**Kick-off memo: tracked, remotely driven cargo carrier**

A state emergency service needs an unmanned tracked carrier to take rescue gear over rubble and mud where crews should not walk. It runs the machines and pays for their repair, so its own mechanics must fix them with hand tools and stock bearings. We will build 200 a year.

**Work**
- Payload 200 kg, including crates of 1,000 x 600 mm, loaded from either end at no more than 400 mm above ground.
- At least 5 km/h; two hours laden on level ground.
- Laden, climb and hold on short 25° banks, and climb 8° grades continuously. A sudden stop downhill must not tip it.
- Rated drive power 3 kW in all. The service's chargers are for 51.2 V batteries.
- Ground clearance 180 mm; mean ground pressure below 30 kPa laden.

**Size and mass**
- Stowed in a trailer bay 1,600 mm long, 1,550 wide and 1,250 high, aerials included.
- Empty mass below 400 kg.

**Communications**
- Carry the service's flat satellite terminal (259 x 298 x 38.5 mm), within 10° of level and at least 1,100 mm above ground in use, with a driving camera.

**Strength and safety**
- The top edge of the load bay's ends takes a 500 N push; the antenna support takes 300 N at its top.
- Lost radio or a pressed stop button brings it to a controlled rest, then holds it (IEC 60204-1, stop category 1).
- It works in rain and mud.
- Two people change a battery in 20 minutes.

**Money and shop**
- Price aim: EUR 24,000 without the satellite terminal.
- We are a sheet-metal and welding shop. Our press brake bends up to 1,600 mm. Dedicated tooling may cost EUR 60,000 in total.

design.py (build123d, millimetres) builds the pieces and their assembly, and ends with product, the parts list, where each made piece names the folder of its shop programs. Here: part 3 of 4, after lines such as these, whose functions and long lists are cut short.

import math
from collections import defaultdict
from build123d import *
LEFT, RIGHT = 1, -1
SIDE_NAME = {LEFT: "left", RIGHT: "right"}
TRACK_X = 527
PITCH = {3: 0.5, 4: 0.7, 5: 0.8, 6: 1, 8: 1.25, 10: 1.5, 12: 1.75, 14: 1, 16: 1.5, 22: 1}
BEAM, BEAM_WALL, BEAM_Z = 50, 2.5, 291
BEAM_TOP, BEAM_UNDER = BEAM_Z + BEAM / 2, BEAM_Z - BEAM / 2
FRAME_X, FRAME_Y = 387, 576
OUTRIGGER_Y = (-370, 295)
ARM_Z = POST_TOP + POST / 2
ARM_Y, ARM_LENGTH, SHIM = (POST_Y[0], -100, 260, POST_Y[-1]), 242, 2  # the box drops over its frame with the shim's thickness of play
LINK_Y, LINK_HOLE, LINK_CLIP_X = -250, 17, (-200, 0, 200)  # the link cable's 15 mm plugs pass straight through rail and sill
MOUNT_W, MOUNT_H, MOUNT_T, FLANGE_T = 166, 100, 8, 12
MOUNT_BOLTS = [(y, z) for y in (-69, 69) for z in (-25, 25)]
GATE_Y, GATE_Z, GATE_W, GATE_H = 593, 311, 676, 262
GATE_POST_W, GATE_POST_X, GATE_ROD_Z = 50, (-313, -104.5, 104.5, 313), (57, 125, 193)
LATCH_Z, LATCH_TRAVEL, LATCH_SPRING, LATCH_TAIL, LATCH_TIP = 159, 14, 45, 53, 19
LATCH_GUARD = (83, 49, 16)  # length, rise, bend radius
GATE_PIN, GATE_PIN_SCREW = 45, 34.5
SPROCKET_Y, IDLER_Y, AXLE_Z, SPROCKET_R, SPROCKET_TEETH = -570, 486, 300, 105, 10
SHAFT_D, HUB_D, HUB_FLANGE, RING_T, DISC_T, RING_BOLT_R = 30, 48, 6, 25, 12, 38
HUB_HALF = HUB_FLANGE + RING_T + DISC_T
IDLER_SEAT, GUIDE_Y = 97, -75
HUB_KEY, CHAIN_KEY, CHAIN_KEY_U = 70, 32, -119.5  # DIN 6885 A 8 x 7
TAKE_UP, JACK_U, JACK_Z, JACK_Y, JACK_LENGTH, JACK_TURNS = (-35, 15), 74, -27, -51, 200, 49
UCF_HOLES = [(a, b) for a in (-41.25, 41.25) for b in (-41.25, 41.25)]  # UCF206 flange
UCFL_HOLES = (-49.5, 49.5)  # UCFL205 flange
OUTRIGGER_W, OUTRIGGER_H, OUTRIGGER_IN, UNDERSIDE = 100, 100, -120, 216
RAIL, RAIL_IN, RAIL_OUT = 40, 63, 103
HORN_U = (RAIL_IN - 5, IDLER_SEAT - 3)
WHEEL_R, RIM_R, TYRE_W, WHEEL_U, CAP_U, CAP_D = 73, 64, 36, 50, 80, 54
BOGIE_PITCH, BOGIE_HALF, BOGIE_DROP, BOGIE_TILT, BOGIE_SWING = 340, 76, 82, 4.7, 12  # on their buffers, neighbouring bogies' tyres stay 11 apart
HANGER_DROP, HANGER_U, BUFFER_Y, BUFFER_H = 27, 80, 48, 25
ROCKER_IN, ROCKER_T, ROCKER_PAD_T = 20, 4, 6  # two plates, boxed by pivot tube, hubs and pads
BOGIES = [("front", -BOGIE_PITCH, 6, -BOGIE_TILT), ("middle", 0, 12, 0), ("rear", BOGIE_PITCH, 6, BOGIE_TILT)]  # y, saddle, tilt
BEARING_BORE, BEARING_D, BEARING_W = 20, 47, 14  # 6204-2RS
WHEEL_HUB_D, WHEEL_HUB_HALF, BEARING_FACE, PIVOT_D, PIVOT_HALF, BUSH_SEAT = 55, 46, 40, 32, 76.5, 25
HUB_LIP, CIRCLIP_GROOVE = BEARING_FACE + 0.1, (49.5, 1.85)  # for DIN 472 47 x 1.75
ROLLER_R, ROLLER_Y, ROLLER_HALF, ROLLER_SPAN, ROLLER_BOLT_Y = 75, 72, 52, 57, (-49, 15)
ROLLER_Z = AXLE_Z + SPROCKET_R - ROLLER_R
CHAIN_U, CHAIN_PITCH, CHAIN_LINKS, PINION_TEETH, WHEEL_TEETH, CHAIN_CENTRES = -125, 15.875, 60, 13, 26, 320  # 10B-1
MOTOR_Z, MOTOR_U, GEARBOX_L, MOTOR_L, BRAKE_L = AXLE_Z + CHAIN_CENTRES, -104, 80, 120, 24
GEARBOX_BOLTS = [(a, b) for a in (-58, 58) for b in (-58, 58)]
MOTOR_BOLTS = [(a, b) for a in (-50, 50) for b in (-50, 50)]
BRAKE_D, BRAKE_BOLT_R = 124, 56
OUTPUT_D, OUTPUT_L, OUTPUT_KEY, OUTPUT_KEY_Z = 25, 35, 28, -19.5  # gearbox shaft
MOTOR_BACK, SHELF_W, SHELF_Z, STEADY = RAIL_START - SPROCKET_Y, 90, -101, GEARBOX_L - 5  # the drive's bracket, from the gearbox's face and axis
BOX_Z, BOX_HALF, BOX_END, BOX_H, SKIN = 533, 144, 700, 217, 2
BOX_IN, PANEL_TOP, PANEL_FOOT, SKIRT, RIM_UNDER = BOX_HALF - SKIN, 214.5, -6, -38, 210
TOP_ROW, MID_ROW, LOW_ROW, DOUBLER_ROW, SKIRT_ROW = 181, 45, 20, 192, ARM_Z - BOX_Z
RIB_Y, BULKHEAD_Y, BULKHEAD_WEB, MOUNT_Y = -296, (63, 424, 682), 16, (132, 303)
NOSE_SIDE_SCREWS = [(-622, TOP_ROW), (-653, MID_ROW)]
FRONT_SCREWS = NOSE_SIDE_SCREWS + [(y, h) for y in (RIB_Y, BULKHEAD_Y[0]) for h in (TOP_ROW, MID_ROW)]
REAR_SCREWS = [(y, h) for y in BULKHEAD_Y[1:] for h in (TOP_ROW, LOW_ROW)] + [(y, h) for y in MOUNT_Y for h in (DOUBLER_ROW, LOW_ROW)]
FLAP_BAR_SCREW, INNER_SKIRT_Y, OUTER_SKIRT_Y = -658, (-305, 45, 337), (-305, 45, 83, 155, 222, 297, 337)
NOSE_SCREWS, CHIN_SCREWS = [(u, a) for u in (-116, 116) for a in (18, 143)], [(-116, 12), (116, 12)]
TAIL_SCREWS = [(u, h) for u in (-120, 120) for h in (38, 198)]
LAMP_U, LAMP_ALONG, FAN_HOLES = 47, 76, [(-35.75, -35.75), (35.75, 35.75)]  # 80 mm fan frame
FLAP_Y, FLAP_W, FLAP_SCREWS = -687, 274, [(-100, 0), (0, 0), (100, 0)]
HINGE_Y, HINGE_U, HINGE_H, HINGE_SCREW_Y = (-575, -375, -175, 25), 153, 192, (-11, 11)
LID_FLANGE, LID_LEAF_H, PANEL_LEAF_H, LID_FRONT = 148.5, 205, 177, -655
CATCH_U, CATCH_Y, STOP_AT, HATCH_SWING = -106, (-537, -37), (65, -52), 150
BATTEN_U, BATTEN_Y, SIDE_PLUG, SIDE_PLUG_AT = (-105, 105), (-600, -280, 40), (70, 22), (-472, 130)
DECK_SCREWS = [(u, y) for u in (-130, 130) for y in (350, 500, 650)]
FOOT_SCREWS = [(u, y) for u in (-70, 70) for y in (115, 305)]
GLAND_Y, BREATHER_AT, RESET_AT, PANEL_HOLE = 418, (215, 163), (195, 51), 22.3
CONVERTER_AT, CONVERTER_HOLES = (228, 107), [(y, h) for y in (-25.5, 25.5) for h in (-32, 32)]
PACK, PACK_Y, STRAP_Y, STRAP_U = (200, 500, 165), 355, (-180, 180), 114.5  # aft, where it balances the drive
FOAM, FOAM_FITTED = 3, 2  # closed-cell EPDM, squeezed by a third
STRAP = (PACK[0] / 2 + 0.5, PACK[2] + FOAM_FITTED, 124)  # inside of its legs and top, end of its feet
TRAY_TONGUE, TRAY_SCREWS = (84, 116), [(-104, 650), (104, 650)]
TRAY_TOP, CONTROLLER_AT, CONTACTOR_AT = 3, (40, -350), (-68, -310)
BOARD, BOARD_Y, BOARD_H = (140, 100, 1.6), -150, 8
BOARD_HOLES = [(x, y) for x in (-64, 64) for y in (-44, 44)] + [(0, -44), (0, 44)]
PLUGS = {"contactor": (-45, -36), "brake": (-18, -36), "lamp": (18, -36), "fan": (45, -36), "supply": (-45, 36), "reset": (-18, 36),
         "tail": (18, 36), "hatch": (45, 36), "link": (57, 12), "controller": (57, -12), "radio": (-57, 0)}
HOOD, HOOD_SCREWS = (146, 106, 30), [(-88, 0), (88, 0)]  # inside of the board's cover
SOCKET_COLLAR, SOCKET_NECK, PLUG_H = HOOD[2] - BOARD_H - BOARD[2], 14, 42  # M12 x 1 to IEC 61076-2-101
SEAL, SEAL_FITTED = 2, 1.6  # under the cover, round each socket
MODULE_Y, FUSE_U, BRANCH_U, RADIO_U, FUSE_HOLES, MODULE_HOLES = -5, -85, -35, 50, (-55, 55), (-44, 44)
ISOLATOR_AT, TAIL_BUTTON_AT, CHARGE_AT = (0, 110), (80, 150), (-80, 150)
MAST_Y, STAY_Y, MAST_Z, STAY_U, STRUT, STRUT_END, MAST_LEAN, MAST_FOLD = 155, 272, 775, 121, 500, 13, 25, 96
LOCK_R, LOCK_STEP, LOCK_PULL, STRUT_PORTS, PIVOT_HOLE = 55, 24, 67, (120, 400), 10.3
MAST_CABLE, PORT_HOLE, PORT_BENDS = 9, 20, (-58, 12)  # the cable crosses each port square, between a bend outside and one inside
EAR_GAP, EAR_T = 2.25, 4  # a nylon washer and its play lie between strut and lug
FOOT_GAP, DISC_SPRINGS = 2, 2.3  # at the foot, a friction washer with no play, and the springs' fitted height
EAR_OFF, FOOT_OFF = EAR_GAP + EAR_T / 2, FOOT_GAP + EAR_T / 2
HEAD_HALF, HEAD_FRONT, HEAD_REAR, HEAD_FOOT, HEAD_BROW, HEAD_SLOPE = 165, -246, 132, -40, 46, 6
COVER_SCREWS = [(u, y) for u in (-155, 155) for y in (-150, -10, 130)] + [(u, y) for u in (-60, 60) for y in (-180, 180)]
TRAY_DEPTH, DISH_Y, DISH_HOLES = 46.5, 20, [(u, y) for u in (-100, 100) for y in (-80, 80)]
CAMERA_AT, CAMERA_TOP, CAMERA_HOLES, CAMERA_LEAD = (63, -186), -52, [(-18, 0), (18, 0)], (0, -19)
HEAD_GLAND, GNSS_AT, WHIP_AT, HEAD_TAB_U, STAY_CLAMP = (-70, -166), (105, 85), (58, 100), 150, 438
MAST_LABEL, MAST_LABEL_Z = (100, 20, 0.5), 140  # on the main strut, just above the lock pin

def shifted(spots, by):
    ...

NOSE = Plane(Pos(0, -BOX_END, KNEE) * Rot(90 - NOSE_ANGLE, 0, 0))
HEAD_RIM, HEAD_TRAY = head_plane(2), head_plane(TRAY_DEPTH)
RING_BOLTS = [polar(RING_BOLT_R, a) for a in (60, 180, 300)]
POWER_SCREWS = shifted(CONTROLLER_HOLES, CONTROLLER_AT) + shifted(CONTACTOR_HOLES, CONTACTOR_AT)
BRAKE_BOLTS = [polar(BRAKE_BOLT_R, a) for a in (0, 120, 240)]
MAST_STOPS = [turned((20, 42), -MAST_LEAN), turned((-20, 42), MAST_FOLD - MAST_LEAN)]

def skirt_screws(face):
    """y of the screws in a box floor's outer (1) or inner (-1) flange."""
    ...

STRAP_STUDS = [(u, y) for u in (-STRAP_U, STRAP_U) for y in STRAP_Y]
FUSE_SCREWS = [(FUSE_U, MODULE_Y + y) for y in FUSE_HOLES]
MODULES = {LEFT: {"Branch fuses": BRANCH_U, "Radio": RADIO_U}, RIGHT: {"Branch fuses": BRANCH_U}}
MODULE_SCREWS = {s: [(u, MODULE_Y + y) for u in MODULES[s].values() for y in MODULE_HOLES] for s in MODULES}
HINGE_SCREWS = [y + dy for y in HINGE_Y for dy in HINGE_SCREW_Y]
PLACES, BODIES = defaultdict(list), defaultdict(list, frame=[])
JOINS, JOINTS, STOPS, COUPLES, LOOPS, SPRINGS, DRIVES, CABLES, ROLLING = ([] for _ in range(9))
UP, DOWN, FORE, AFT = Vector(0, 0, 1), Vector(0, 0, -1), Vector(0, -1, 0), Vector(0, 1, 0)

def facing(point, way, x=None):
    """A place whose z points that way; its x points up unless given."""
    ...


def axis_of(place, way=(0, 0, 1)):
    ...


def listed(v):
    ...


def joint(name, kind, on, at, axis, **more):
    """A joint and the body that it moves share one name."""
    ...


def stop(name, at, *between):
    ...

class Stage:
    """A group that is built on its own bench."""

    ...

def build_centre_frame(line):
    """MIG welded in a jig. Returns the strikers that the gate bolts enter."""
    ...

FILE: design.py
def build_gate(line, end, keepers):
    name = "front gate" if end < 0 else "rear gate"
    hinge, gate = Pos(0, end * GATE_Y, GATE_Z) * Rot(0, 0, 90 + 90 * end), Stage(name, name)
    tube = gate.add("Gate tube", hinge * Rot(-30, 0, 0))
    posts = [gate.add("Gate post", hinge * Pos(x, 0, 0), axis_of(hinge, (1, 0, 0)), GATE_W + 10, weld=[tube]) for x in GATE_POST_X]
    rods = [gate.add("Gate rod", hinge * Pos(0, 0, z), (1, 0, 0), GATE_W + 10, weld=posts) for z in GATE_ROD_Z]
    gate.add("Gate rail", hinge * Pos(0, 0, GATE_H), weld=posts)
    at = lambda x, z: Vector(x, end * GATE_Y, GATE_Z + z)
    inner_leg, bolts = GATE_W / 2 - GATE_POST_W, {}
    for s in SIDE_NAME:
        place = Pos(at(s * inner_leg, GATE_ROD_Z[-1] - 4 - LATCH_GUARD[1])) * Rot(0, 0, 90 - 90 * s)
        gate.add("Latch guard", place, AFT * end, weld=[posts[0 if s == end else -1], rods[-1]])
    line.mount(gate, AFT * end * 120)
    lean = axis_of(hinge * Rot(-30, 0, 0))
    for s in SIDE_NAME:
        line.add("Gate pin", facing(at(s * (GATE_POST_X[-1] + GATE_PIN_SCREW), 0), (s, 0, 0), lean), travel=50, body=name)
    line.fit("Screw M6x16", [facing(at(s * GATE_POST_X[-1], 0) + lean * 11, lean) for s in SIDE_NAME], 25, name)
    for s, side in SIDE_NAME.items():
        latch, out, post = f"{name} {side} bolt", Vector(s, 0, 0), posts[0 if s == end else -1]
        seat = facing(at(s * (inner_leg + SKIN), LATCH_Z), out, AFT * end)
        clip = seat * Pos(0, 0, LATCH_SPRING)
        spring, sleeve = line.unit([("Latch spring", name), ("Latch sleeve", name)], seat, FORE * end)
        bolts[latch] = line.add("Latch bolt", clip, -out, 68, latch)
        line.add("Latch knob", clip * Rot(180, 0, 0) * Pos(0, 0, LATCH_TAIL), travel=15, body=latch)
        ring = line.add("E-clip", clip, FORE * end, body=latch)
        joint(latch, "slide", name, clip.position, -out, range=[0, LATCH_TRAVEL])
        stop(latch, 0, ring, post)
        stop(latch, LATCH_TRAVEL, ring, sleeve)
        SPRINGS.append({"copy": spring, "from": [name, listed(seat.position)], "to": [latch, listed(clip.position)]})
    joint(name, "hinge", "frame", hinge.position, (-end, 0, 0), range=[0, 90], after={latch: LATCH_TRAVEL for latch in bolts},
          holds_by=[bolts[f"{name} left bolt"], keepers[LEFT, end]])
    stop(name, 90, posts[0], "End tube-1" if end < 0 else "End tube-2")


def on_side(s, u, y, z):
    return Vector(s * (TRACK_X + u), y, z)


def press_bearings(stage, centre, half, axle_piece, housing_body, axle_body, tight_in=()):
    """An axle with a 6204 pressed home on each end; the outer rings are tight only in a housing that turns."""
    axle = stage.add(axle_piece, facing(centre, (1, 0, 0)), travel=140, body=axle_body)
    for e in (-1, 1):
        seat = facing(centre, (e, 0, 0)) * Pos(0, 0, half - BEARING_W)
        outer, inner = stage.unit([("Bearing outer ring", housing_body), ("Bearing inner ring", axle_body)], seat, travel=70)
        JOINS.extend([[inner, axle, "press"], *([outer, housing, "press"] for housing in tight_in)])


def build_bogie(s, name, pivot, tilt):
    """Returns the group, its two pads, and for each twin wheel its joint and tyres."""
    bogie, place, twins = Stage(name, name), Pos(pivot) * Rot(tilt, 0, 0), {}
    plate = lambda e: place * Pos(e * (ROCKER_IN + ROCKER_T / 2), 0, 0)
    rocker = bogie.add("Rocker", plate(-1))
    tube = bogie.add("Pivot tube", facing(pivot, (1, 0, 0)), travel=90, weld=[rocker])
    centres = {f"{name} wheel {k}": (place * Pos(0, e * BOGIE_HALF, -BOGIE_DROP)).position for k, e in ((1, -1), (2, 1))}
    hubs = [bogie.add("Wheel hub", facing(centre, (1, 0, 0)), weld=[rocker]) for centre in centres.values()]
    plates = [rocker, bogie.add("Rocker", plate(1), (1, 0, 0), 70, weld=[tube, *hubs])]
    pads = [bogie.add("Rocker pad", place * Rot(-e * BOGIE_SWING, 0, 0) * Pos(0, e * BUFFER_Y, HANGER_DROP - BUFFER_H), weld=plates) for e in (-1, 1)]
    bogie.fit("Bush", [facing(pivot, (e, 0, 0)) * Pos(0, 0, PIVOT_HALF) for e in (-1, 1)], press=[tube])
    bogie.fit("V-ring", [facing(pivot, (e, 0, 0)) * Pos(0, 0, HANGER_U) for e in (-1, 1)], press=[tube])  # the tube is packed with grease
    for twin, centre in centres.items():
        cartridge = Stage(f"{twin} axle")
        press_bearings(cartridge, centre, BEARING_FACE, "Wheel axle", name, twin)
        bogie.mount(cartridge, Vector(140, 0, 0))
        bogie.add("Circlip", facing(centre, (1, 0, 0)) * Pos(0, 0, HUB_LIP))
        twins[twin] = []
        for e in (-1, 1):
            end, wheel = facing(centre, (e * s, 0, 0)), Stage(f"{twin} {'inner' if e < 0 else 'outer'}", twin)
            rim = wheel.add("Road wheel", end * Pos(0, 0, WHEEL_U))
            twins[twin].append(wheel.add("Tyre", end * Pos(0, 0, WHEEL_U), overmould=[rim]))
            bogie.mount(wheel, axis_of(end) * 70)
            bogie.add("Hub cap", end * Pos(0, 0, CAP_U), body=twin)
            bogie.add("Bolt M8x20", end * Pos(0, 0, CAP_U + 3), body=twin)
    bogie.add("Pivot pin", facing(pivot, (1, 0, 0)), travel=170, body="frame")
    joint(name, "hinge", "frame", pivot, (1, 0, 0), range=[-BOGIE_SWING - tilt, BOGIE_SWING - tilt], holds_by="load")
    for twin, centre in centres.items():
        joint(twin, "hinge", name, centre, (1, 0, 0))
    return bogie, pads, twins


def build_end_wheel(name, centre, s, shaft, ring, sleeve):
    """Sprocket or idler on its shaft. Returns the group, its shaft, and its rings and discs."""
    wheel, place, rims = Stage(name, name), facing(centre, (s, 0, 0)), []
    bar = wheel.add(shaft, place)
    wheel.add("Key 8x7x70", place * Pos(SHAFT_D / 2 - 4, 0, 0), UP, press=[bar])
    hub = wheel.add("Sprocket hub", place, travel=200)
    wheel.fit("Drive pin", [place * Pos(*spot) for spot in RING_BOLTS], 90, press=[hub])
    for e in (-1, 1):
        face = facing(centre, (e, 0, 0))
        rims.append(wheel.add(ring, face * Pos(0, 0, HUB_FLANGE), travel=160))
        rims.append(wheel.add("Sprocket disc", face * Pos(0, 0, HUB_FLANGE + RING_T), travel=160))
        wheel.fit("Wide washer M8", [face * Pos(*spot, HUB_HALF) for spot in RING_BOLTS])
        wheel.fit("Bolt M8x16", [face * Pos(*spot, HUB_HALF + 2) for spot in RING_BOLTS], 60)
        wheel.add(sleeve, face * Pos(0, 0, HUB_HALF), travel=110)
    return wheel, bar, rims


def build_track_frame(unit, s):
    """MIG welded in a jig. Returns the outer idler horn."""
    at = lambda u, y, z: Pos(on_side(s, u, y, z))
    beams, rails = [], []
    for piece, y, horn_u in zip(("Front outrigger", "Rear outrigger"), OUTRIGGER_Y, HORN_U):
        place = at(0, y, UNDERSIDE) * Rot(0, 0, 90 - 90 * s)
        beams.append(unit.add(piece, place, AFT, weld=rails))
        unit.add("Outrigger web", at(-horn_u, y, UNDERSIDE + OUTRIGGER_H / 2), UP, 110, weld=beams[-1:])
        cap = unit.add("Outrigger cap", place, UP, 110, weld=beams[-1:])
        unit.add("Outrigger flange", at(OUTRIGGER_IN - FLANGE_T / 2, y, BEAM_UNDER), (-s, 0, 0), weld=[beams[-1], cap])
        rails = rails or [unit.add("Track rail", at(e * (RAIL_IN + RAIL / 2), 0, UNDERSIDE + RAIL / 2), AFT, weld=beams) for e in (-1, 1)]
    for e, rail in zip((-1, 1), rails):
        unit.fit("Rail sleeve", [facing(on_side(s, e * RAIL_IN, y, UNDERSIDE + RAIL / 2), (e * s, 0, 0)) for y in ROLLER_BOLT_Y], 50, weld=[rail])
        unit.add("Drive horn", at(e * HORN_U[0], SPROCKET_Y, AXLE_Z), FORE, weld=beams[:1])
        unit.add("Jack lug", at(e * JACK_U, OUTRIGGER_Y[1] + OUTRIGGER_W / 2 + 6, AXLE_Z + JACK_Z), AFT, weld=beams[1:])
        horn = unit.add("Idler horn", at(e * HORN_U[1], IDLER_Y, AXLE_Z), AFT, weld=beams[1:])
    for (where, y, t, _), under in zip(BOGIES, (beams[:1] + rails, rails, beams[1:])):
        saddle = unit.add("Middle saddle" if where == "middle" else "Saddle", at(0, y, UNDERSIDE), DOWN, weld=under)
        for e in (-1, 1):  # welded 0.5 wider apart than the pin is long, and drawn onto it by its bolts
            unit.add("Hanger", at(e * (HANGER_U + 3), y, UNDERSIDE - t - HANGER_DROP), DOWN, weld=[saddle])
    return horn


def build_track_unit(line, s):
    """Returns the chain wheel."""
    side, out = SIDE_NAME[s], Vector(s, 0, 0)
    unit, runners = Stage(f"{side} track unit"), {}
    both = lambda u, y, z: [facing(on_side(s, e * u, y, z), out * e) for e in (-1, 1)]
    horn = build_track_frame(unit, s)

    for where, y, t, tilt in BOGIES:
        name, z = f"{side} {where} bogie", UNDERSIDE - t - HANGER_DROP
        buffers = unit.fit("Buffer", [facing(on_side(s, 0, y + e * BUFFER_Y, UNDERSIDE - t), DOWN) for e in (-1, 1)])
        bogie, pads, twins = build_bogie(s, name, on_side(s, 0, y, z), tilt)
        unit.mount(bogie, DOWN * 120)
        unit.fit("Bolt M12x25", both(HANGER_U + 6, y, z))
        for e, pad, buffer in zip((-1, 1), pads, buffers):
            stop(name, e * BOGIE_SWING - tilt, pad, buffer)
        runners.update(twins)

    name, centre = f"{side} return roller", on_side(s, 0, ROLLER_Y, ROLLER_Z)
    for e in (-1, 1):
        unit.add("Roller bracket", Pos(on_side(s, e * (RAIL_IN - 3), ROLLER_Y, ROLLER_Z)), UP, 110)
    for y in ROLLER_BOLT_Y:
        unit.fit("Bolt M10x60", both(RAIL_OUT, y, UNDERSIDE + RAIL / 2), 70)
        unit.fit("Locknut M10", [place * Rot(180, 0, 0) for place in both(ROLLER_SPAN, y, UNDERSIDE + RAIL / 2)], 20)
    roller = Stage(name)
    spool = roller.add("Return roller", facing(centre, out), body=name)
    press_bearings(roller, centre, ROLLER_HALF, "Roller axle", name, "frame", [spool])
    roller.fit("Roller spacer", both(ROLLER_HALF, ROLLER_Y, ROLLER_Z))
    unit.mount(roller, UP * 120)
    unit.fit("Bolt M10x20", both(RAIL_IN, ROLLER_Y, ROLLER_Z))
    joint(name, "hinge", "frame", centre, (1, 0, 0))
    runners[name] = [spool]

    drive, centre = f"{side} sprocket", on_side(s, 0, SPROCKET_Y, AXLE_Z)
    sprocket, shaft, teeth = build_end_wheel(drive, centre, s, "Drive shaft", "Tooth ring", "Drive sleeve")
    unit.mount(sprocket, FORE * 220)
    for place in both(RAIL_IN, SPROCKET_Y, AXLE_Z):
        unit.unit([("Drive bearing housing", "frame"), ("Drive bearing insert", drive)], place, travel=90)
        unit.fit("Washer M10", [place * Pos(*spot, 13) for spot in UCF_HOLES])
        unit.fit("Bolt M10x25", [place * Pos(*spot, 15) for spot in UCF_HOLES])
        unit.add("Set screw M6x8", place * Pos(SHAFT_D / 2 + 8, 0, 35.5) * Rot(0, 90, 0), body=drive)
    unit.add("Bearing cover", place * Pos(0, 0, 26), press=[f"Drive bearing housing-{len(PLACES['Drive bearing housing'])}"])
    place = facing(centre, out)
    unit.add("Key 8x7x32", place * Pos(SHAFT_D / 2 - 4, 0, CHAIN_KEY_U), UP, body=drive)
    chain_wheel = unit.add("Chain wheel", place * Pos(0, 0, CHAIN_U), -out, body=drive, press=[shaft])
    unit.add("Set screw M6x8", place * Pos(18 + 8, 0, CHAIN_U + 16) * Rot(0, 90, 0), body=drive)
    joint(drive, "hinge", "frame", centre, (1, 0, 0))

    name, slide, centre = f"{side} idler", f"{side} tensioner", on_side(s, 0, IDLER_Y, AXLE_Z)
    idler, _, rims = build_end_wheel(name, centre, s, "Idler shaft", "Spacer ring", "Idler sleeve")
    pads, slack = {}, math.ceil(-TAKE_UP[0] / PITCH[12]) * 360
    for e, where in ((-1, "inner"), (1, "outer")):
        slider = Stage(f"{side} {where} slider", slide)
        plate = slider.add("Slider", Pos(on_side(s, e * (IDLER_SEAT - 9), IDLER_Y, AXLE_Z)))
        slider.fit("Weld nut M12", [facing(on_side(s, e * (IDLER_SEAT - 12), IDLER_Y, AXLE_Z + z), -out * e) for z in UCFL_HOLES], weld=[plate])
        pad = slider.add("Jack pad", Pos(on_side(s, e * JACK_U, IDLER_Y + JACK_Y, AXLE_Z + JACK_Z)), -out * e, weld=[plate])
        pads[f"{side} {where} jack screw"] = e, pad
        idler.mount(slider, out * e * 80)
    unit.mount(idler, AFT * 220)
    for place in both(IDLER_SEAT, IDLER_Y + GUIDE_Y, AXLE_Z + UCFL_HOLES[0]):  # the guide bolt is only run up snug
        unit.add("Bolt M12x30", place, travel=40, body=slide)
        unit.add("Locknut M12", place * Pos(0, 0, -12) * Rot(180, 0, 0), travel=20, body=slide)
    for place in both(IDLER_SEAT, IDLER_Y, AXLE_Z):
        housing, _ = unit.unit([("Idler bearing housing", slide), ("Idler bearing insert", name)], place)
        unit.fit("Washer M12", [place * Pos(z, 0, 14) for z in UCFL_HOLES], body=slide)
        clamps = unit.fit("Bolt M12x40", [place * Pos(z, 0, 16.5) for z in UCFL_HOLES], 55, slide)
        unit.add("Set screw M6x8", place * Pos(12.5 + 8, 0, 31.5) * Rot(0, 90, 0), body=name)
    unit.add("Bearing cover", place * Pos(0, 0, 22), body=slide, press=[housing])
    track = unit.wind("Track", Pos(s * TRACK_X, 0, 0))
    for jack, (e, pad) in pads.items():
        spot = lambda y: on_side(s, e * JACK_U, y, AXLE_Z + JACK_Z)
        lug = spot(OUTRIGGER_Y[1] + OUTRIGGER_W / 2 + 12)
        unit.add("Thin nut M12", facing(lug, AFT))  # it is slackened before the screw turns
        unit.by_path(UP * 80, out * e * 70)
        screw = unit.add("Jack screw", facing(spot(IDLER_Y + JACK_Y - 6 - JACK_LENGTH), FORE), body=jack)
        unit.by_path(FORE * (JACK_LENGTH + 30), out * e * 70)
        joint(jack, "screw", "frame", lug, FORE, pitch=PITCH[12], range=[0, 360 * JACK_TURNS], comes_out=True)
        stop(jack, 0, screw, pad)
    # The four clamp bolts are slackened before the idler slides
    joint(slide, "slide", "frame", centre, AFT, range=list(TAKE_UP), after={jack: slack for jack in pads}, holds_by=[housing, horn])
    joint(name, "hinge", slide, centre, (1, 0, 0))
    for limit in TAKE_UP:
        stop(slide, limit, clamps[0], horn)
    runners[name] = rims[1::2]

    line.mount(unit, out * 320)
    ROLLING.append([f"{side} front bogie wheel 2", track])  # all six twins roll on the track, and the track on the floor
    for name, rims in runners.items():  # the track runs on both halves of each wheel, and both tooth rings pull it
        COUPLES.extend({"follows": name, "drive": drive, "between": list(pair), "belt": track} for pair in zip(rims, teeth[::2]))
    return chain_wheel


def fit_drive(line, s, chain_wheel):
    side, out = SIDE_NAME[s], Vector(s, 0, 0)
    output, rotor, place = f"{side} gearbox output", f"{side} rotor", facing(on_side(s, MOTOR_U, SPROCKET_Y, MOTOR_Z), out)
    drive, motor, tail = Stage(f"{side} drive"), place * Pos(0, 0, GEARBOX_L), place * Pos(0, 0, GEARBOX_L + MOTOR_L)
    _, shaft, sun = drive.unit([("Gearbox case", "frame"), ("Gearbox output", output), ("Gearbox input", rotor)], place)
    pair = drive.unit([("Motor stator", "frame"), ("Motor rotor", rotor)], motor)
    JOINS.append([sun, pair[1], "clamp"])
    drive.fit("Cap screw M6x16", [motor * Pos(*spot, 8) for spot in MOTOR_BOLTS])
    drive.unit([("Brake body", "frame"), ("Brake disc", rotor)], tail)
    drive.fit("Cap screw M5x30", [tail * Pos(*spot, BRAKE_L) for spot in BRAKE_BOLTS], 55)
    drive.add("Key 8x7x28", place * Pos(OUTPUT_D / 2 - 4, 0, OUTPUT_KEY_Z), UP, body=output)
    # Pinion and chain wheel are shrunk on at 150 C. The fits hold 280 and 420 N m against peaks of 100 and 190, so the keys never hammer.
    pinion = drive.add("Pinion", place * Pos(0, 0, CHAIN_U - MOTOR_U), -out, body=output, press=[shaft])
    drive.add("Set screw M6x8", place * Pos(15.5 + 8, 0, CHAIN_U - MOTOR_U + 12.5) * Rot(0, 90, 0), body=output)
    line.mount(drive, out * 300)
    line.add("Thin nut M8", facing(on_side(s, MOTOR_U + STEADY, SPROCKET_Y, MOTOR_Z + SHELF_Z), DOWN), travel=20)
    line.add("Bolt M8x55", facing(on_side(s, MOTOR_U + STEADY, SPROCKET_Y, MOTOR_Z - 60 - 55), DOWN))
    line.by_path(DOWN * 68, out * 220)
    heads = [place * Pos(*spot, -6) * Rot(180, 0, 0) for spot in GEARBOX_BOLTS]
    line.fit("Washer M8", heads, 60)
    line.fit("Bolt M8x20", [head * Pos(0, 0, 1.6) for head in heads], 60)
    chain = line.wind("Chain", Pos(on_side(s, CHAIN_U, SPROCKET_Y, AXLE_Z)), "threaded")
    joint(output, "hinge", "frame", place.position, (1, 0, 0))
    joint(rotor, "hinge", "frame", motor.position, (1, 0, 0))
    COUPLES.append({"follows": output, "drive": f"{side} sprocket", "between": [pinion, chain_wheel], "belt": chain})
    COUPLES.append({"follows": rotor, "drive": output, "ratio": 10, "between": [sun, shaft], "unit": True})
    # 4.8 N m at 3000 rpm through 10:1 and 26:13, at 89 % efficiency; the peak is at the controller's 80 A.
    # Both tracks pull 3470 N at the peak, and a slope of 30 degrees with the payload takes 3290 N: a short-time duty.
    # The brakes, 8 N m each, hold 2920 N against 2660 N on that slope, and load the gearbox with 80 N m.
    DRIVES.append({"joint": f"{side} sprocket", "by": pair, "rated": 85, "peak": 190, "speed": 900, "brake": True})


def in_box(s, u, y, h):
    return on_side(s, u, y, BOX_Z + h)


def behind_panels(s, t, spots):
    """Seats for nuts inside both side flanges, t thick, of a piece in a box."""
    return [facing(in_box(s, e * (BOX_IN - t), *spot), (-e * s, 0, 0)) for e in (-1, 1) for spot in spots]


def under(place, spots, z):
    return [place * Pos(*spot, z) * Rot(180, 0, 0) for spot in spots]

def with_nuts(stage, piece, place, move, fasteners, weld=()):
    """A sheet piece whose self-clinching nuts and studs are pressed in before it is fitted."""
    sheet = Stage(f"{piece.lower()} {len(PLACES[piece]) + 1}")
    name = sheet.add(piece, place, weld=weld)
    for fastener, seats in fasteners.items():
        sheet.fit(fastener, seats, -20 if "Stud" in fastener else 20, press=[name])
    stage.mount(sheet, move)
    return name


def build_box_frame(s):
    """Stitch welded, coated, then fitted out on the bench. It sheds rain and drains at the panels' feet; what it holds is sealed by itself."""
    side, origin = SIDE_NAME[s], Pos(in_box(s, 0, 0, 0))
    box, nose = Stage(f"{side} box"), origin * NOSE.location
    floor = box.add(f"{side.title()} box floor", origin)
    box.fit("Standoff", [origin * Pos(x, BOARD_Y + y, -SKIN) for x, y in BOARD_HOLES], -60, press=[floor])
    for nut, spots in (("Clinch nut M4", shifted(HOOD_SCREWS, (0, BOARD_Y)) + MODULE_SCREWS[s]), ("Clinch nut M5", POWER_SCREWS + FUSE_SCREWS)):
        box.fit(nut, [facing(in_box(s, *spot, -SKIN), DOWN) for spot in spots], press=[floor])
    for e in (-1, 1):
        seats = [origin * facing((e * (BOX_IN - SKIN), y, LOW_ROW), (-e, 0, 0)) for y in MOUNT_Y]
        with_nuts(box, "Pack guide", origin * Pos(0, sum(MOUNT_Y) / 2, 0) * Rot(0, 0, 90 - 90 * e), UP * 60, {"Clinch nut M6": seats}, [floor])
    chin = [origin * facing((u, SKIN + 3 - BOX_END, h), AFT) for u, h in CHIN_SCREWS]
    fasteners = {"Clinch nut M6": under(nose, NOSE_SCREWS, -SKIN - 3) + chin + behind_panels(s, 3, NOSE_SIDE_SCREWS),
                 "Stud M4x15": under(nose, [spot for u in (-LAMP_U, LAMP_U) for spot in shifted(FAN_HOLES, (u, LAMP_ALONG))], -SKIN)}
    walls = [with_nuts(box, "Nose frame", origin, UP * 60, fasteners, [floor])]
    for piece, y in zip(("Bulkhead", "Box hoop", "Box hoop"), BULKHEAD_Y):
        seats = behind_panels(s, SKIN, [spot for spot in FRONT_SCREWS + REAR_SCREWS if spot[0] == y])
        seats += [origin * facing((u, BOX_END - 2 * SKIN, h), FORE) for u, h in TAIL_SCREWS if y == BULKHEAD_Y[-1]]
        walls.append(with_nuts(box, piece, origin * Pos(0, y, 0), UP * 60, {"Clinch nut M6": seats}, [floor]))
    walls += [box.add("Box rib", origin * Pos(e * (BOX_IN - 4), RIB_Y, 0), weld=[floor]) for e in (-1, 1)]
    rim = with_nuts(box, "Box rim", origin * Pos(0, 0, RIM_UNDER), (AFT + UP) * 45, {"Clinch nut M6": under(origin, DECK_SCREWS, RIM_UNDER)}, walls)
    fasteners = {"Clinch nut M6": behind_panels(s, 4, [(y, DOUBLER_ROW) for y in MOUNT_Y]), "Clinch nut M8": under(origin, FOOT_SCREWS, RIM_UNDER - 4)}
    with_nuts(box, "Deck doubler", origin, Vector(s * 300, 0, 0), fasteners, [rim])
    front, rear = origin * Pos(0, FLAP_Y, SKIRT_ROW) * Rot(90, 0, 0), origin * Pos(0, BOX_END - 10, -21) * Rot(0, 0, 180) * Rot(50, 0, 0)
    with_nuts(box, "Rear flap bar", rear * Pos(0, 0, -4), DOWN * 60, {"Clinch nut M6": under(rear, FLAP_SCREWS, -4)}, [floor])
    seats = under(front, FLAP_SCREWS, -3) + behind_panels(s, SKIN + 3, [(FLAP_BAR_SCREW, SKIRT_ROW)])
    with_nuts(box, "Flap bar", origin * Pos(0, FLAP_Y, SKIRT_ROW), DOWN * 60, {"Clinch nut M6": seats})
    box.fit("Panel screw M6x10", [facing(in_box(s, e * BOX_IN, FLAP_BAR_SCREW, SKIRT_ROW), (e * s, 0, 0)) for e in (-1, 1)])
    for flap, place in (("Front flap", front), ("Rear flap", rear)):
        box.add(flap, place, -axis_of(place, AFT))
        box.add("Flap strip", place * Pos(0, 0, 5), -axis_of(place, AFT))
        box.fit("Screw M6x16", [place * Pos(*spot, 5 + SKIN) for spot in FLAP_SCREWS])
    for piece, u in (("Fan", -LAMP_U), ("Lamp", LAMP_U)):
        place = nose * Pos(s * u, LAMP_ALONG, -SKIN - 3) * Rot(180, 0, 90)
        box.add(piece, place, travel=30)
        box.fit("Locknut M4", [place * Pos(*spot, 5.5) for spot in FAN_HOLES])
    fit_board(box, s, floor)
    return box


def fit_board(box, s, floor):
    """The sockets stand through the cover, so every lead is plugged in from outside it."""
    place, node = Pos(in_box(s, 0, BOARD_Y, 0)), Stage(f"{SIDE_NAME[s]} board")
    seats = {name: place * Pos(*spot, BOARD_H + BOARD[2]) for name, spot in PLUGS.items()}
    board = node.add("Control board", place * Pos(0, 0, BOARD_H))
    for name, seat in seats.items():
        node.add("Link socket" if name == "link" else "Socket", seat, solder=[board])
    node.fit("Socket seal", [seat * Pos(0, 0, SOCKET_COLLAR - SEAL_FITTED) for seat in seats.values()])
    box.add("Cover gasket", place, travel=230, glue=[floor])
    box.mount(node, UP * 230)
    box.fit("Screw M3x6", [place * Pos(*spot, BOARD_H + BOARD[2]) for spot in BOARD_HOLES])
    box.add("Board cover", place, travel=230)
    box.fit("Screw M4x10", [place * Pos(*spot, FOAM_FITTED + 3) for spot in HOOD_SCREWS])
    box.fit("Socket nut", [seat * Pos(0, 0, SOCKET_COLLAR + SKIN) for seat in seats.values()])
    for name, seat in seats.items():  # the right box has no radio, and no button on its hatch
        piece = "Link plug" if name == "link" else "Bridging plug" if s == RIGHT and name in ("radio", "hatch") else "Plug"
        box.add(piece, seat * Pos(0, 0, SOCKET_COLLAR + SOCKET_NECK))


def through_panel(stage, piece, place, nut="Panel nut M22", t=SKIN, body=None):
    """A fitting that goes through a panel, with its nut behind."""
    name = stage.add(piece, place, body=body)
    stage.add(nut, place * Pos(0, 0, -t) * Rot(180, 0, 0), body=body)
    return name


def fit_power(line, s):
    """Controller, contactor and fuses stand on the floor, under the hatch."""
    at = lambda u, y, h: Pos(in_box(s, u, y, h))
    line.add("Cable bush", at(CHAIN_U, LINK_Y, 0), travel=15, press=[f"{SIDE_NAME[s].title()} box floor-1"])
    line.add("Equipment tray", at(0, 0, TRAY_TOP / 2) * Rot(0, 90 - 90 * s, 0), UP, 230)
    line.add("Motor controller", at(*CONTROLLER_AT, TRAY_TOP), travel=230)
    line.add("Contactor", at(*CONTACTOR_AT, TRAY_TOP), travel=230)
    line.fit("Screw M5x16", [at(*spot, TRAY_TOP + 5) for spot in POWER_SCREWS])
    for piece, u in ({"Fuse holder": FUSE_U} | MODULES[s]).items():
        line.add(piece, at(u, MODULE_Y, 0), travel=230)
    line.fit("Screw M5x12", [at(*spot, 5) for spot in FUSE_SCREWS])
    line.fit("Screw M4x8", [at(*spot, 3) for spot in MODULE_SCREWS[s]])


def fit_pack(line, s):
    """The pack slides in from the tail, strapped to its tray."""
    drawer, place = Stage(f"{SIDE_NAME[s]} pack"), Pos(in_box(s, 0, PACK_Y, 0))
    tray = drawer.add("Pack tray", place)
    drawer.fit("Stud M6x16", [place * Pos(*spot) for spot in STRAP_STUDS], -30, press=[tray])
    drawer.fit("Clinch nut M6", [Pos(in_box(s, *spot, SKIN)) for spot in TRAY_SCREWS], press=[tray])
    drawer.add("Battery pack", place * Pos(0, 0, SKIN))
    for k, y in enumerate(STRAP_Y):
        strap = Stage(f"{SIDE_NAME[s]} strap {k + 1}")
        band = strap.add("Pack strap", place * Pos(0, y, SKIN))
        strap.add("Strap pad", place * Pos(0, y, SKIN + STRAP[1]), DOWN, 210, glue=[band])
        drawer.mount(strap, UP * 200)
    drawer.fit("Locknut M6", [place * Pos(*spot, 2 * SKIN) for spot in STRAP_STUDS])
    line.mount(drawer, AFT * 660)
    line.fit("Panel screw M6x10", [facing(in_box(s, *spot, -SKIN), DOWN) for spot in TRAY_SCREWS])


def build_hatch(s):
    """The hatch with its catches, hinged to the outer front panel."""
    name, out = f"{SIDE_NAME[s]} hatch", Vector(s, 0, 0)
    hatch, cams = Stage(name, name), {}
    hatch.add(name.capitalize(), Pos(in_box(s, 0, 0, 0)))
    for y in BATTEN_Y:
        hatch.add("Hatch batten", Pos(in_box(s, 0, y, BOX_H - SKIN)), DOWN)
        hatch.fit("Screw M5x12", [Pos(in_box(s, u, y, BOX_H)) for u in BATTEN_U])
    for k, y in enumerate(CATCH_Y):
        catch, place = f"{name} catch {k + 1}", facing(in_box(s, CATCH_U, y, BOX_H), UP, -out)
        cams[catch] = hatch.unit([("Catch body", name), ("Catch spindle", catch)], place), place
        hatch.add("Panel nut M22", place * Pos(0, 0, -SKIN) * Rot(180, 0, 0))
        hatch.add("Catch tongue", place * Pos(0, 0, RIM_UNDER - BOX_H - 3), DOWN, body=catch)
        hatch.add("Screw M5x8", place * Pos(0, 0, RIM_UNDER - BOX_H - 3) * Rot(180, 0, 0), body=catch)
    if s == LEFT:
        through_panel(hatch, "Stop button", Pos(in_box(s, *STOP_AT, BOX_H)))
    for y in HINGE_Y:
        leaves = hatch.unit([("Hinge fixed leaf", "frame"), ("Hinge moving leaf", name)], Pos(in_box(s, HINGE_U, y, HINGE_H)) * Rot(0, 0, 90 - 90 * s), out)
    hatch.fit("Screw M4x8", [facing(in_box(s, LID_FLANGE - SKIN, y, LID_LEAF_H), -out) for y in HINGE_SCREWS], 15)
    panel = hatch.add("Outer front panel", Pos(in_box(s, BOX_HALF - SKIN / 2, 0, 0)), DOWN, body="frame")
    hatch.add("Side plug", facing(in_box(s, BOX_HALF, *SIDE_PLUG_AT), out), body="frame", press=[panel])
    hatch.fit("Screw M4x8", [facing(in_box(s, BOX_IN, y, PANEL_LEAF_H), -out) for y in HINGE_SCREWS], 15, "frame")
    joint(name, "hinge", "frame", in_box(s, HINGE_U, HINGE_Y[1], HINGE_H), (0, s, 0), range=[0, HATCH_SWING], after={catch: 90 for catch in cams}, holds_by="hand")
    stop(name, HATCH_SWING, *reversed(leaves))
    for catch, (pair, place) in cams.items():
        joint(catch, "hinge", name, place.position, UP, range=[0, 90], holds_by=pair)
    return hatch


def close_box(line, s):
    side, out, origin = SIDE_NAME[s], Vector(s, 0, 0), Pos(in_box(s, 0, 0, 0))
    wall = lambda e, spot: facing(in_box(s, e * BOX_HALF, *spot), out * e)
    tail = Stage(f"{side} tail")
    tail.add("Tail panel", origin * Pos(0, BOX_END, 0))
    place = origin * facing((ISOLATOR_AT[0], BOX_END - SKIN, ISOLATOR_AT[1]), AFT)
    tail.add("Isolator", place, FORE)
    tail.add("Panel nut M22", place * Pos(0, 0, SKIN))
    for piece, (u, h) in (("Charging socket", CHARGE_AT), ("Stop button", TAIL_BUTTON_AT)):
        through_panel(tail, piece, facing(in_box(s, u, BOX_END, h), AFT))
    for e, where in ((-1, "inner"), (1, "outer")):
        panel = Stage(f"{side} {where} rear panel")
        panel.add(f"{where.title()} rear panel", Pos(in_box(s, e * (BOX_HALF - SKIN / 2), 0, 0)))
        if e > 0:
            panel.add("Converter", facing(in_box(s, BOX_IN, *CONVERTER_AT), -out))
            panel.fit("Panel screw M6x10", [wall(e, spot) for spot in shifted(CONVERTER_HOLES, CONVERTER_AT)])
            through_panel(panel, "Reset button", wall(e, RESET_AT))
            through_panel(panel, "Breather", wall(e, BREATHER_AT), "Thin nut M12x1.5")
            line.mount(panel, out * 90)
        else:
            line.step(panel.steps[0]["put"], UP, 240)  # it slides down behind the rear cheek
            through_panel(line, "Breather", wall(e, BREATHER_AT), "Thin nut M12x1.5")
        line.fit("Panel screw M6x10", [wall(e, spot) for spot in REAR_SCREWS])
    fit_pack(line, s)
    line.mount(tail, AFT * 80)
    line.fit("Panel screw M6x10", [origin * facing((u, BOX_END, h), AFT) for u, h in TAIL_SCREWS])
    line.add("Inner front panel", Pos(in_box(s, SKIN / 2 - BOX_HALF, 0, 0)), -out, 20)
    line.add(f"{side.title()} nose panel", origin, FORE)
    line.fit("Panel screw M6x10", [origin * NOSE.location * Pos(*spot) for spot in NOSE_SCREWS] + [origin * facing((u, -BOX_END, h), FORE) for u, h in CHIN_SCREWS])
    line.add("Lid gasket", origin * Pos(0, 0, RIM_UNDER + 3), glue=["Box rim-1" if s == LEFT else "Box rim-2"])
    line.fit("Deck spacer", [origin * Pos(*spot, RIM_UNDER + 3) for spot in DECK_SCREWS + FOOT_SCREWS])
    line.mount(build_hatch(s), UP)
    line.by_path(out * 8, UP * 260)
    line.fit("Panel screw M6x10", [wall(e, spot) for e in (-1, 1) for spot in FRONT_SCREWS])
    deck = Stage(f"{side} deck")
    deck.add(f"{side.title()} deck", origin * Pos(0, 0, BOX_H))
    if s == LEFT:
        through_panel(deck, "Gland", origin * Pos(0, GLAND_Y, BOX_H), "Gland nut")
        line.mount(deck, UP * 60)
    else:
        line.steps += deck.steps
        line.add("Seat cover", origin * Pos(0, 0, BOX_H))
        line.fit("Screw M8x20", [origin * Pos(*spot, BOX_H + SKIN) for spot in FOOT_SCREWS])
    line.fit("Panel screw M6x16", [origin * Pos(*spot, BOX_H) for spot in DECK_SCREWS])


MAST_FOOT = Pos(TRACK_X, MAST_Y, MAST_Z)
MAIN_STRUT = MAST_FOOT * Rot(-MAST_LEAN, 0, 0)
HEAD = Pos((MAIN_STRUT * Pos(0, 0, STRUT)).position)


def build_head():
    """TIG welded from aluminium sheet; the cover is plastic, for the antenna under it."""
    head, tray_at, rim_at = Stage("mast head", "mast head"), HEAD * HEAD_TRAY.location, HEAD * HEAD_RIM.location
    front = head.add("Head front", HEAD * Pos(0, HEAD_FRONT, 0))
    sides = {e: head.add("Head side", HEAD * Pos(e * (HEAD_HALF - SKIN / 2), 0, 0), (e, 0, 0), weld=[front]) for e in (-1, 1)}
    tray = head.add("Head tray", tray_at, UP, 120, weld=[front, *sides.values()])
    back = head.add("Head back", HEAD * Pos(0, HEAD_REAR, 0), AFT, weld=[tray, *sides.values()])
    rim = head.add("Head rim", rim_at, UP, weld=[front, back, *sides.values()])
    head.add("Head handle", HEAD * Pos(0, HEAD_FRONT, 0), FORE, weld=[front])  # the tray's edge lies behind its feet
    for e, side in sides.items():
        head.add("Head boss", HEAD * facing((e * (STAY_U + 15 + EAR_GAP), STAY_Y - MAST_Y, 0), (e, 0, 0)), DOWN, weld=[side])
        head.add("Head lug", HEAD * Pos(e * (25 + EAR_OFF), 0, 0) * Rot(HEAD_SLOPE, 0, 0), DOWN, 90, weld=[tray])
        head.add("Stay lug", HEAD * Pos(e * (STAY_U - 15 - EAR_OFF), STAY_Y - MAST_Y, 0) * Rot(HEAD_SLOPE, 0, 0), DOWN, 90, weld=[tray])
    camera = HEAD * Pos(*CAMERA_AT, CAMERA_TOP)
    pod = head.add("Camera pod", camera * Pos(0, 0, 3), DOWN, 80, weld=[tray])
    head.add("Pod floor", camera, DOWN, weld=[pod])
    head.add("Camera", camera, DOWN)
    head.fit("Screw M4x8", [camera * Pos(*spot, 3) for spot in CAMERA_HOLES], 120)
    through_panel(head, "Gland", tray_at * Pos(*HEAD_GLAND, -1.5) * Rot(180, 0, 0), "Gland nut", 3)
    head.by_path(axis_of(tray_at) * 15, AFT * 40, UP * 60)
    head.fit("Dish pad", [tray_at * Pos(u, DISH_Y, 1.5) for u, y in DISH_HOLES if y > 0], 70)
    head.add("Satellite terminal", tray_at * Pos(0, DISH_Y, 3.5), travel=70)
    head.fit("Screw M5x12", [tray_at * Pos(u, DISH_Y + y, -1.5) * Rot(180, 0, 0) for u, y in DISH_HOLES])
    head.add("Head gasket", rim_at * Pos(0, 0, 2), glue=[rim])
    head.fit("Cover spacer", [rim_at * Pos(*spot, 2) for spot in COVER_SCREWS])
    cover_at = rim_at * Pos(0, 0, 2 + FOAM_FITTED)
    cover = head.add("Head cover", cover_at)
    head.fit("Screw M4x10", [cover_at * Pos(*spot, 4) for spot in COVER_SCREWS])
    head.add("Navigation antenna", cover_at * Pos(*GNSS_AT, 4), glue=[cover])
    head.add("Radio aerial", cover_at * Pos(*WHIP_AT, 4), glue=[cover])
    return head


def pin_joint(stage, centre, half, way, body, bolt, head=EAR_GAP + EAR_T, out=1):
    """A bolt through two lugs and the strut between them, with a nylon washer on each side of the strut. The locknut is only run up snug."""
    across = lambda e, x: facing(centre, (e, 0, 0)) * Pos(0, 0, x)
    for e in (-1, 1):
        stage.add("Nylon washer M10", across(e, half + (EAR_GAP - 2) / 2), way, body=body)
    stage.add(bolt, across(out, half + head), travel=85, body=body)
    stage.add("Locknut M10", across(-out, half + EAR_GAP + EAR_T), travel=25, body=body)


def friction_pivot(stage, centre, half, way, bolt, out=1):
    """The same at the foot, where disc springs squeeze lugs, friction washers and strut with 3 kN. The three hold 38 N m; the mast asks 28."""
    across = lambda e, x: facing(centre, (e, 0, 0)) * Pos(0, 0, x)
    for e in (-1, 1):
        stage.add("Friction washer", across(e, half), way)
    stage.add(bolt, across(out, half + FOOT_GAP + EAR_T), travel=85)
    stage.add("Disc springs", across(-out, half + FOOT_GAP + EAR_T), travel=25)
    stage.add("Locknut M10", across(-out, half + FOOT_GAP + EAR_T + DISC_SPRINGS), travel=25)


def sleeved(stage, piece, sleeve, half, place, move, body):
    tube = Stage(f"{body} tube", body)
    name = tube.add(piece, place)
    tube.fit(sleeve, [place * Pos(-half, 0, z) * Rot(0, 90, 0) for z in (0, STRUT)], 60, weld=[name])
    if body == "outer stay":
        tube.add("Stay clamp", place * Pos(0, 0, STAY_CLAMP), travel=100, clamp=[name])
    if body == "mast":
        tube.fit("Port bush", [place * facing((-half, 0, z), (-1, 0, 0)) for z in STRUT_PORTS], 15, press=[name])
    stage.mount(tube, move)
    return name


def build_mast(line):
    mast, deck = Stage("mast"), Pos(in_box(LEFT, 0, 0, BOX_H))
    foot = mast.add("Mast foot", deck)
    quadrants = [mast.add("Quadrant", MAST_FOOT * Pos(e * (25 + FOOT_OFF), 0, 0), weld=[foot]) for e in (-1, 1)]
    bars = [mast.add("Mast stop", MAST_FOOT * Pos(0, *spot), (1, 0, 0), 70, weld=quadrants) for spot in MAST_STOPS]
    for u in [side * STAY_U + e * (15 + FOOT_OFF) for side in (-1, 1) for e in (-1, 1)]:
        mast.add("Foot lug", Pos(TRACK_X + u, STAY_Y, MAST_Z), weld=[foot])
    line.mount(mast, UP * 60)
    line.fit("Bolt M8x25", [deck * Pos(*spot, 4) for spot in FOOT_SCREWS])
    head, along = build_head(), axis_of(MAIN_STRUT)
    strut = sleeved(head, "Main strut", "Strut sleeve", 25, MAIN_STRUT, along * -90, "mast")
    head.add("Mast label", MAIN_STRUT * facing((25, 0, MAST_LABEL_Z), (1, 0, 0)), body="mast", glue=[strut])
    pin_joint(head, HEAD.position, 25, DOWN, "mast head", "Bolt M10x80")
    line.mount(head, UP * 120)
    friction_pivot(line, MAST_FOOT.position, 25, FORE + UP, "Bolt M10x80")
    joint("mast", "hinge", "frame", MAST_FOOT.position, (1, 0, 0), range=[0, MAST_FOLD], after={"mast pin": LOCK_PULL}, holds_by=["Lock pin-1", strut])
    joint("mast head", "hinge", "mast", HEAD.position, (1, 0, 0))
    for e, name in ((-1, "inner stay"), (1, "outer stay")):
        place = Pos(e * STAY_U, STAY_Y - MAST_Y, 0) * MAIN_STRUT
        top = (place * Pos(0, 0, STRUT)).position
        sleeved(line, "Stay", "Stay sleeve", 15, place, AFT * 80, name)
        friction_pivot(line, place.position, 15, AFT, "Bolt M10x60", e)
        pin_joint(line, top, 15, AFT, "mast head", "Screw M10x80", HEAD_HALF - STAY_U - 15, e)
        joint(name, "hinge", "frame", place.position, (1, 0, 0))
        LOOPS.append({"between": [name, "mast head"], "at": listed(top), "axis": [1, 0, 0]})
    lock = facing((MAIN_STRUT * Pos(25 + FOOT_GAP + EAR_T, 0, LOCK_R)).position, (1, 0, 0))
    pin = line.add("Lock pin", lock, travel=80, body="mast pin")
    joint("mast pin", "slide", "frame", lock.position, (1, 0, 0), range=[0, LOCK_PULL], comes_out=True)
    stop("mast pin", 0, pin, quadrants[1])
    stop("mast", 0, strut, bars[0])
    stop("mast", MAST_FOLD, strut, bars[1])


def build_vehicle():
    line = Stage("vehicle")
    keepers = build_centre_frame(line)
    for end in (-1, 1):
        build_gate(line, end, keepers)
    for s in SIDE_NAME:
        chain_wheel = build_track_unit(line, s)
        for screw, row, wall in (("Cap screw M12x25", 1, BEAM_WALL), ("Cap screw M12x20", -1, 0)):
            line.fit(screw, [facing((s * (FRAME_X - wall), y + dy, BEAM_UNDER + z), (-s, 0, 0)) for y in OUTRIGGER_Y for dy, z in MOUNT_BOLTS if z * row > 0], 90)
        line.mount(build_box_frame(s), UP * 330)
        line.add("Skirt shim", Pos(on_side(s, BOX_IN - SKIN - SHIM / 2, 0, ARM_Z)), DOWN, 35)
        for e, screw in ((-1, "Panel screw M6x16"), (1, "Panel screw M6x10")):
            line.fit(screw, [facing(in_box(s, e * BOX_IN, y, SKIRT_ROW), (e * s, 0, 0)) for y in skirt_screws(e)[1:]])
        fit_drive(line, s, chain_wheel)
        fit_power(line, s)
        close_box(line, s)
    build_mast(line)
    return line.steps


# ---------------------------------------------------------------- harness

RED, DARK, ORANGE, GREY = "red rubber", "black rubber", "orange rubber", "grey rubber"
LOOM_U = 113


def cable(d, finish, *corners):
    """A cable through corners, each a point on the frame or (body, point), bent at a little over three diameters."""
    bodies, points = zip(*[c if isinstance(c, tuple) else ("frame", c) for c in corners])
    ways = [(b - a).normalized() for a, b in zip(points, points[1:])]
    through = [[bodies[0], listed(points[0]), listed(ways[0])]]
    for body, corner, before, after in zip(bodies[1:], points[1:], ways, ways[1:]):
        back = max(3.2 * d * math.tan(math.radians(before.get_angle(after) / 2)), d)
        through += [[body, listed(corner - before * back), listed(before)], [body, listed(corner + after * back), listed(after)]]
    CABLES.append({"d": d, "finish": finish, "through": through + [[bodies[-1], listed(points[-1]), listed(ways[-1])]]})


def route(s, *spots):
    return [in_box(s, *spot) for spot in spots]


def to_plug(s, plug, h):
    """Down from height h into a plug on the control board."""
    x, y = PLUGS[plug]
    return route(s, (s * x, BOARD_Y + y, h), (s * x, BOARD_Y + y, HOOD[2] + SOCKET_NECK + PLUG_H))


def rising(s, centre, u, y, top, h):
    """Up from a terminal that lies u, y off a unit's centre, to height h."""
    return route(s, (centre[0] + u, centre[1] + y, top), (centre[0] + u, centre[1] + y, h))


def beside_pack(s, e, h, end):
    """Aft at height h along the inner (-1) or outer (1) side of the pack, tied to bulkhead and hoop."""
    return route(s, (e * LOOM_U, BULKHEAD_Y[0] - 15, h), (e * LOOM_U, end, h))


def wire_power(s):
    socket, stud, behind = PACK_Y - PACK[1] / 2 - 20, BOX_END - 44, PACK_Y + PACK[1] / 2 + 20
    converter, (charge_u, charge_h) = CONVERTER_AT[0] - 35, CHARGE_AT
    fuse = lambda u, y, h: rising(s, (FUSE_U, MODULE_Y), u, y, 42, h)
    branch = lambda u, y, h: rising(s, (BRANCH_U, MODULE_Y), u, y, 28, h)
    contactor = lambda u, y, h: rising(s, CONTACTOR_AT, u, y, TRAY_TOP + 62, h)
    controller = lambda u, y, h: rising(s, CONTROLLER_AT, u, y, TRAY_TOP + 72, h)
    cable(8, RED, *route(s, (-20, socket, 110), (-20, 55, 110)), *fuse(0, 25, 110)[::-1])
    # The isolator's leads loop behind the pack, so that the tail panel swings aside on them.
    for start, h, loop, pole in ((fuse(-2, -25, 80), 80, 38, -16), (contactor(-2, 16, 176), 176, 178, 16)):
        level = ISOLATOR_AT[1] + pole
        cable(8, RED, *start, *beside_pack(s, -1, h, 470), *route(s, (-LOOM_U, behind, loop), (LOOM_U, behind, loop), (LOOM_U, stud, level), (7, stud, level)))
    cable(8, RED, *contactor(0, -16, 105), *controller(-30, 55, 105)[::-1])
    cable(8, DARK, *route(s, (20, socket, 110), (20, 55, 110), (100, 0, 100), (100, -220, 105)), *controller(30, 57, 105)[::-1])
    cable(5, RED, *fuse(5, -25, 62), *branch(-8, -25, 62)[::-1])
    cable(4, RED, *contactor(5, 16, 90), *route(s, (-90, -230, 55), (-90, -90, 55), (BRANCH_U + 8, -65, 55)), *branch(8, -25, 55)[::-1])
    cable(4, RED, *branch(8, 25, 72), *route(s, (LOOM_U, MODULE_Y + 25, 72), (LOOM_U, converter, 72)))
    cable(4, DARK, *controller(35, 52, 118), *route(s, (LOOM_U, -240, 118)), *beside_pack(s, 1, 84, converter))
    for start, finish, dh in ((branch(-8, 25, charge_h - 6), RED, -6), (controller(27, 50, 186) + route(s, (-60, -20, 186)), DARK, 6)):
        h = charge_h + dh
        cable(5, finish, *start, *beside_pack(s, -1, h, behind - 10), *route(s, (charge_u, stud - 5, h), (charge_u, BOX_END - 26, h)))
    cable(5, DARK, *beside_pack(s, 1, 122, converter)[::-1], *to_plug(s, "supply", 122))
    for k in (-1, 0, 1):
        u = MOTOR_U + GEARBOX_L + 45 + 15 * k
        cable(8, ORANGE, *route(s, (u, SPROCKET_Y + 28, 170), (u, SPROCKET_Y + 70, 170)), *controller(30 * k, -55, 150)[::-1])


def wire_signals(s):
    (u, y), socket_h, outer = CONTROLLER_AT, TRAY_TOP + 33, BOX_IN - 11
    hall, brake = MOTOR_U + GEARBOX_L + 45, MOTOR_U + GEARBOX_L + MOTOR_L + BRAKE_L / 2
    cable(5, GREY, *route(s, (hall, SPROCKET_Y + 28, 150), (hall, y - 130, 150), (u, y - 130, socket_h), (u, y - 83, socket_h)))
    cable(5, GREY, *route(s, (u, y + 83, socket_h), (u, y + 115, socket_h), (u, y + 115, 150)), *to_plug(s, "controller", 150))
    cable(5, DARK, *route(s, (brake, SPROCKET_Y + BRAKE_D / 2, MOTOR_Z - BOX_Z), (brake, y - 100, MOTOR_Z - BOX_Z), (brake, y + 20, 160)), *to_plug(s, "brake", 160))
    lamp, fan = NOSE.from_local_coords((LAMP_U + 27, LAMP_ALONG, -14)), NOSE.from_local_coords((-LAMP_U, LAMP_ALONG - 39.5, -20))
    for name, start, low, high in (("lamp", [lamp, (outer, lamp.Y, lamp.Z)], 24, 138), ("fan", [fan, (fan.X, fan.Y, 12)], 12, 130)):
        cable(4, DARK, *route(s, *start, (outer, start[0].Y, low), (outer, y - 100, low), (LOOM_U + 10, y + 100, high)), *to_plug(s, name, high))
    u, y = CONTACTOR_AT
    cable(4, DARK, *route(s, (u, y + 30, 30), (u, y + 70, 30), (u, y + 70, 110)), *to_plug(s, "contactor", 110))
    y, h = RESET_AT
    cable(4, GREY, *route(s, (BOX_HALF - 22, y - 9, h), (BOX_HALF - 22, y - 40, h), (LOOM_U + 6, 110, 106), (LOOM_U, 40, 108), (60, -40, 114)), *to_plug(s, "reset", 112))
    (u, h), socket_u = TAIL_BUTTON_AT, CHARGE_AT[0]
    cable(4, GREY, *route(s, (u, BOX_END - 36, h), (u, BOX_END - 60, h), (socket_u + 6, BOX_END - 60, h), (socket_u + 6, BOX_END - 26, h)))
    cable(4, GREY, *route(s, (socket_u, BOX_END - 26, h), (socket_u, BOX_END - 49, h)), *beside_pack(s, -1, h, BOX_END - 85)[::-1], *to_plug(s, "tail", 140))


def wire_left_box():
    s, (u, y), radio = LEFT, STOP_AT, (RADIO_U, MODULE_Y)
    cable(5, DARK, *beside_pack(s, 1, 138, CONVERTER_AT[0] - 35)[::-1], *rising(s, radio, 25, -20, 25, 138)[::-1])
    cable(5, GREY, *rising(s, radio, -25, -25, 25, 132), *to_plug(s, "radio", 132))
    on_hatch = [("left hatch", p) for p in route(s, (u, y, BOX_H - 36), (u, y, BOX_H - 56), (105, y, BOX_H - 45))]
    cable(4, GREY, *on_hatch, *route(s, (122, y + 60, 165), (122, y + 60, 125), (122, y - 70, 140)), *to_plug(s, "hatch", 140))


def wire_link():
    """One made-up cable from board to board: down through floor and rail, in through the sill, and along the front cross tube."""
    halves = [to_plug(s, "link", 168)[::-1] + route(s, (CHAIN_U, LINK_Y, 160), (CHAIN_U, LINK_Y, -150), (CHAIN_U + 14, LINK_Y, BEAM_Z - BOX_Z))
              + [Vector(s * 300, LINK_Y, BEAM_Z), Vector(s * 240, OUTRIGGER_Y[0] + BEAM / 2 + 6, BEAM_Z)] for s in SIDE_NAME]
    cable(7, GREY, *halves[0], *halves[1][::-1])


def wire_mast():
    strut = lambda x, z, y=0: ("mast", (MAIN_STRUT * Pos(x, y, z)).position)
    tray = lambda *spot: ("mast head", (HEAD * HEAD_TRAY.location * Pos(*spot)).position)
    cover = lambda *spot: ("mast head", (HEAD * HEAD_RIM.location * Pos(*spot)).position)
    (low, high), dish_front = STRUT_PORTS, DISH_Y - 149
    plug = tray(HEAD_GLAND[0], dish_front, 36)  # the other leads branch off here
    foot_loop = [*route(LEFT, (-66, 220, BOX_H + 15)), strut(-66, 30, -38)]  # pays out as the mast folds
    head_loop = [tray(-60, -32, -25), tray(30, -32, -25), tray(25, -90, -30)]  # so does this one, inside the head's skirt
    cable(MAST_CABLE, DARK, *rising(LEFT, (RADIO_U, MODULE_Y), -20, 5, 25, 179),
          *route(LEFT, (0, GLAND_Y, 179), (0, GLAND_Y, BOX_H + 52), (-14, 330, BOX_H + 78)), *foot_loop,
          *[strut(x, low) for x in PORT_BENDS], *[strut(x, high) for x in reversed(PORT_BENDS)], *head_loop,
          tray(*HEAD_GLAND, -66), tray(*HEAD_GLAND, 36), plug)
    lead = (HEAD * Pos(*CAMERA_AT, CAMERA_TOP) * Pos(*CAMERA_LEAD)).position
    cable(4, DARK, ("mast head", lead), ("mast head", lead + UP * 80), tray(-20, dish_front - 25, 30), plug)
    for u, y in (GNSS_AT, WHIP_AT):
        cable(1.5, DARK, cover(u, y, 8), cover(u, y, 0.5), cover(u, dish_front - 18, 0.5), cover(u, dish_front - 18, -20), tray(-40, dish_front - 16, 30), plug)


def lay_harness():
    for s in SIDE_NAME:
        wire_power(s)
        wire_signals(s)
    wire_left_box()
    wire_link()
    wire_mast()
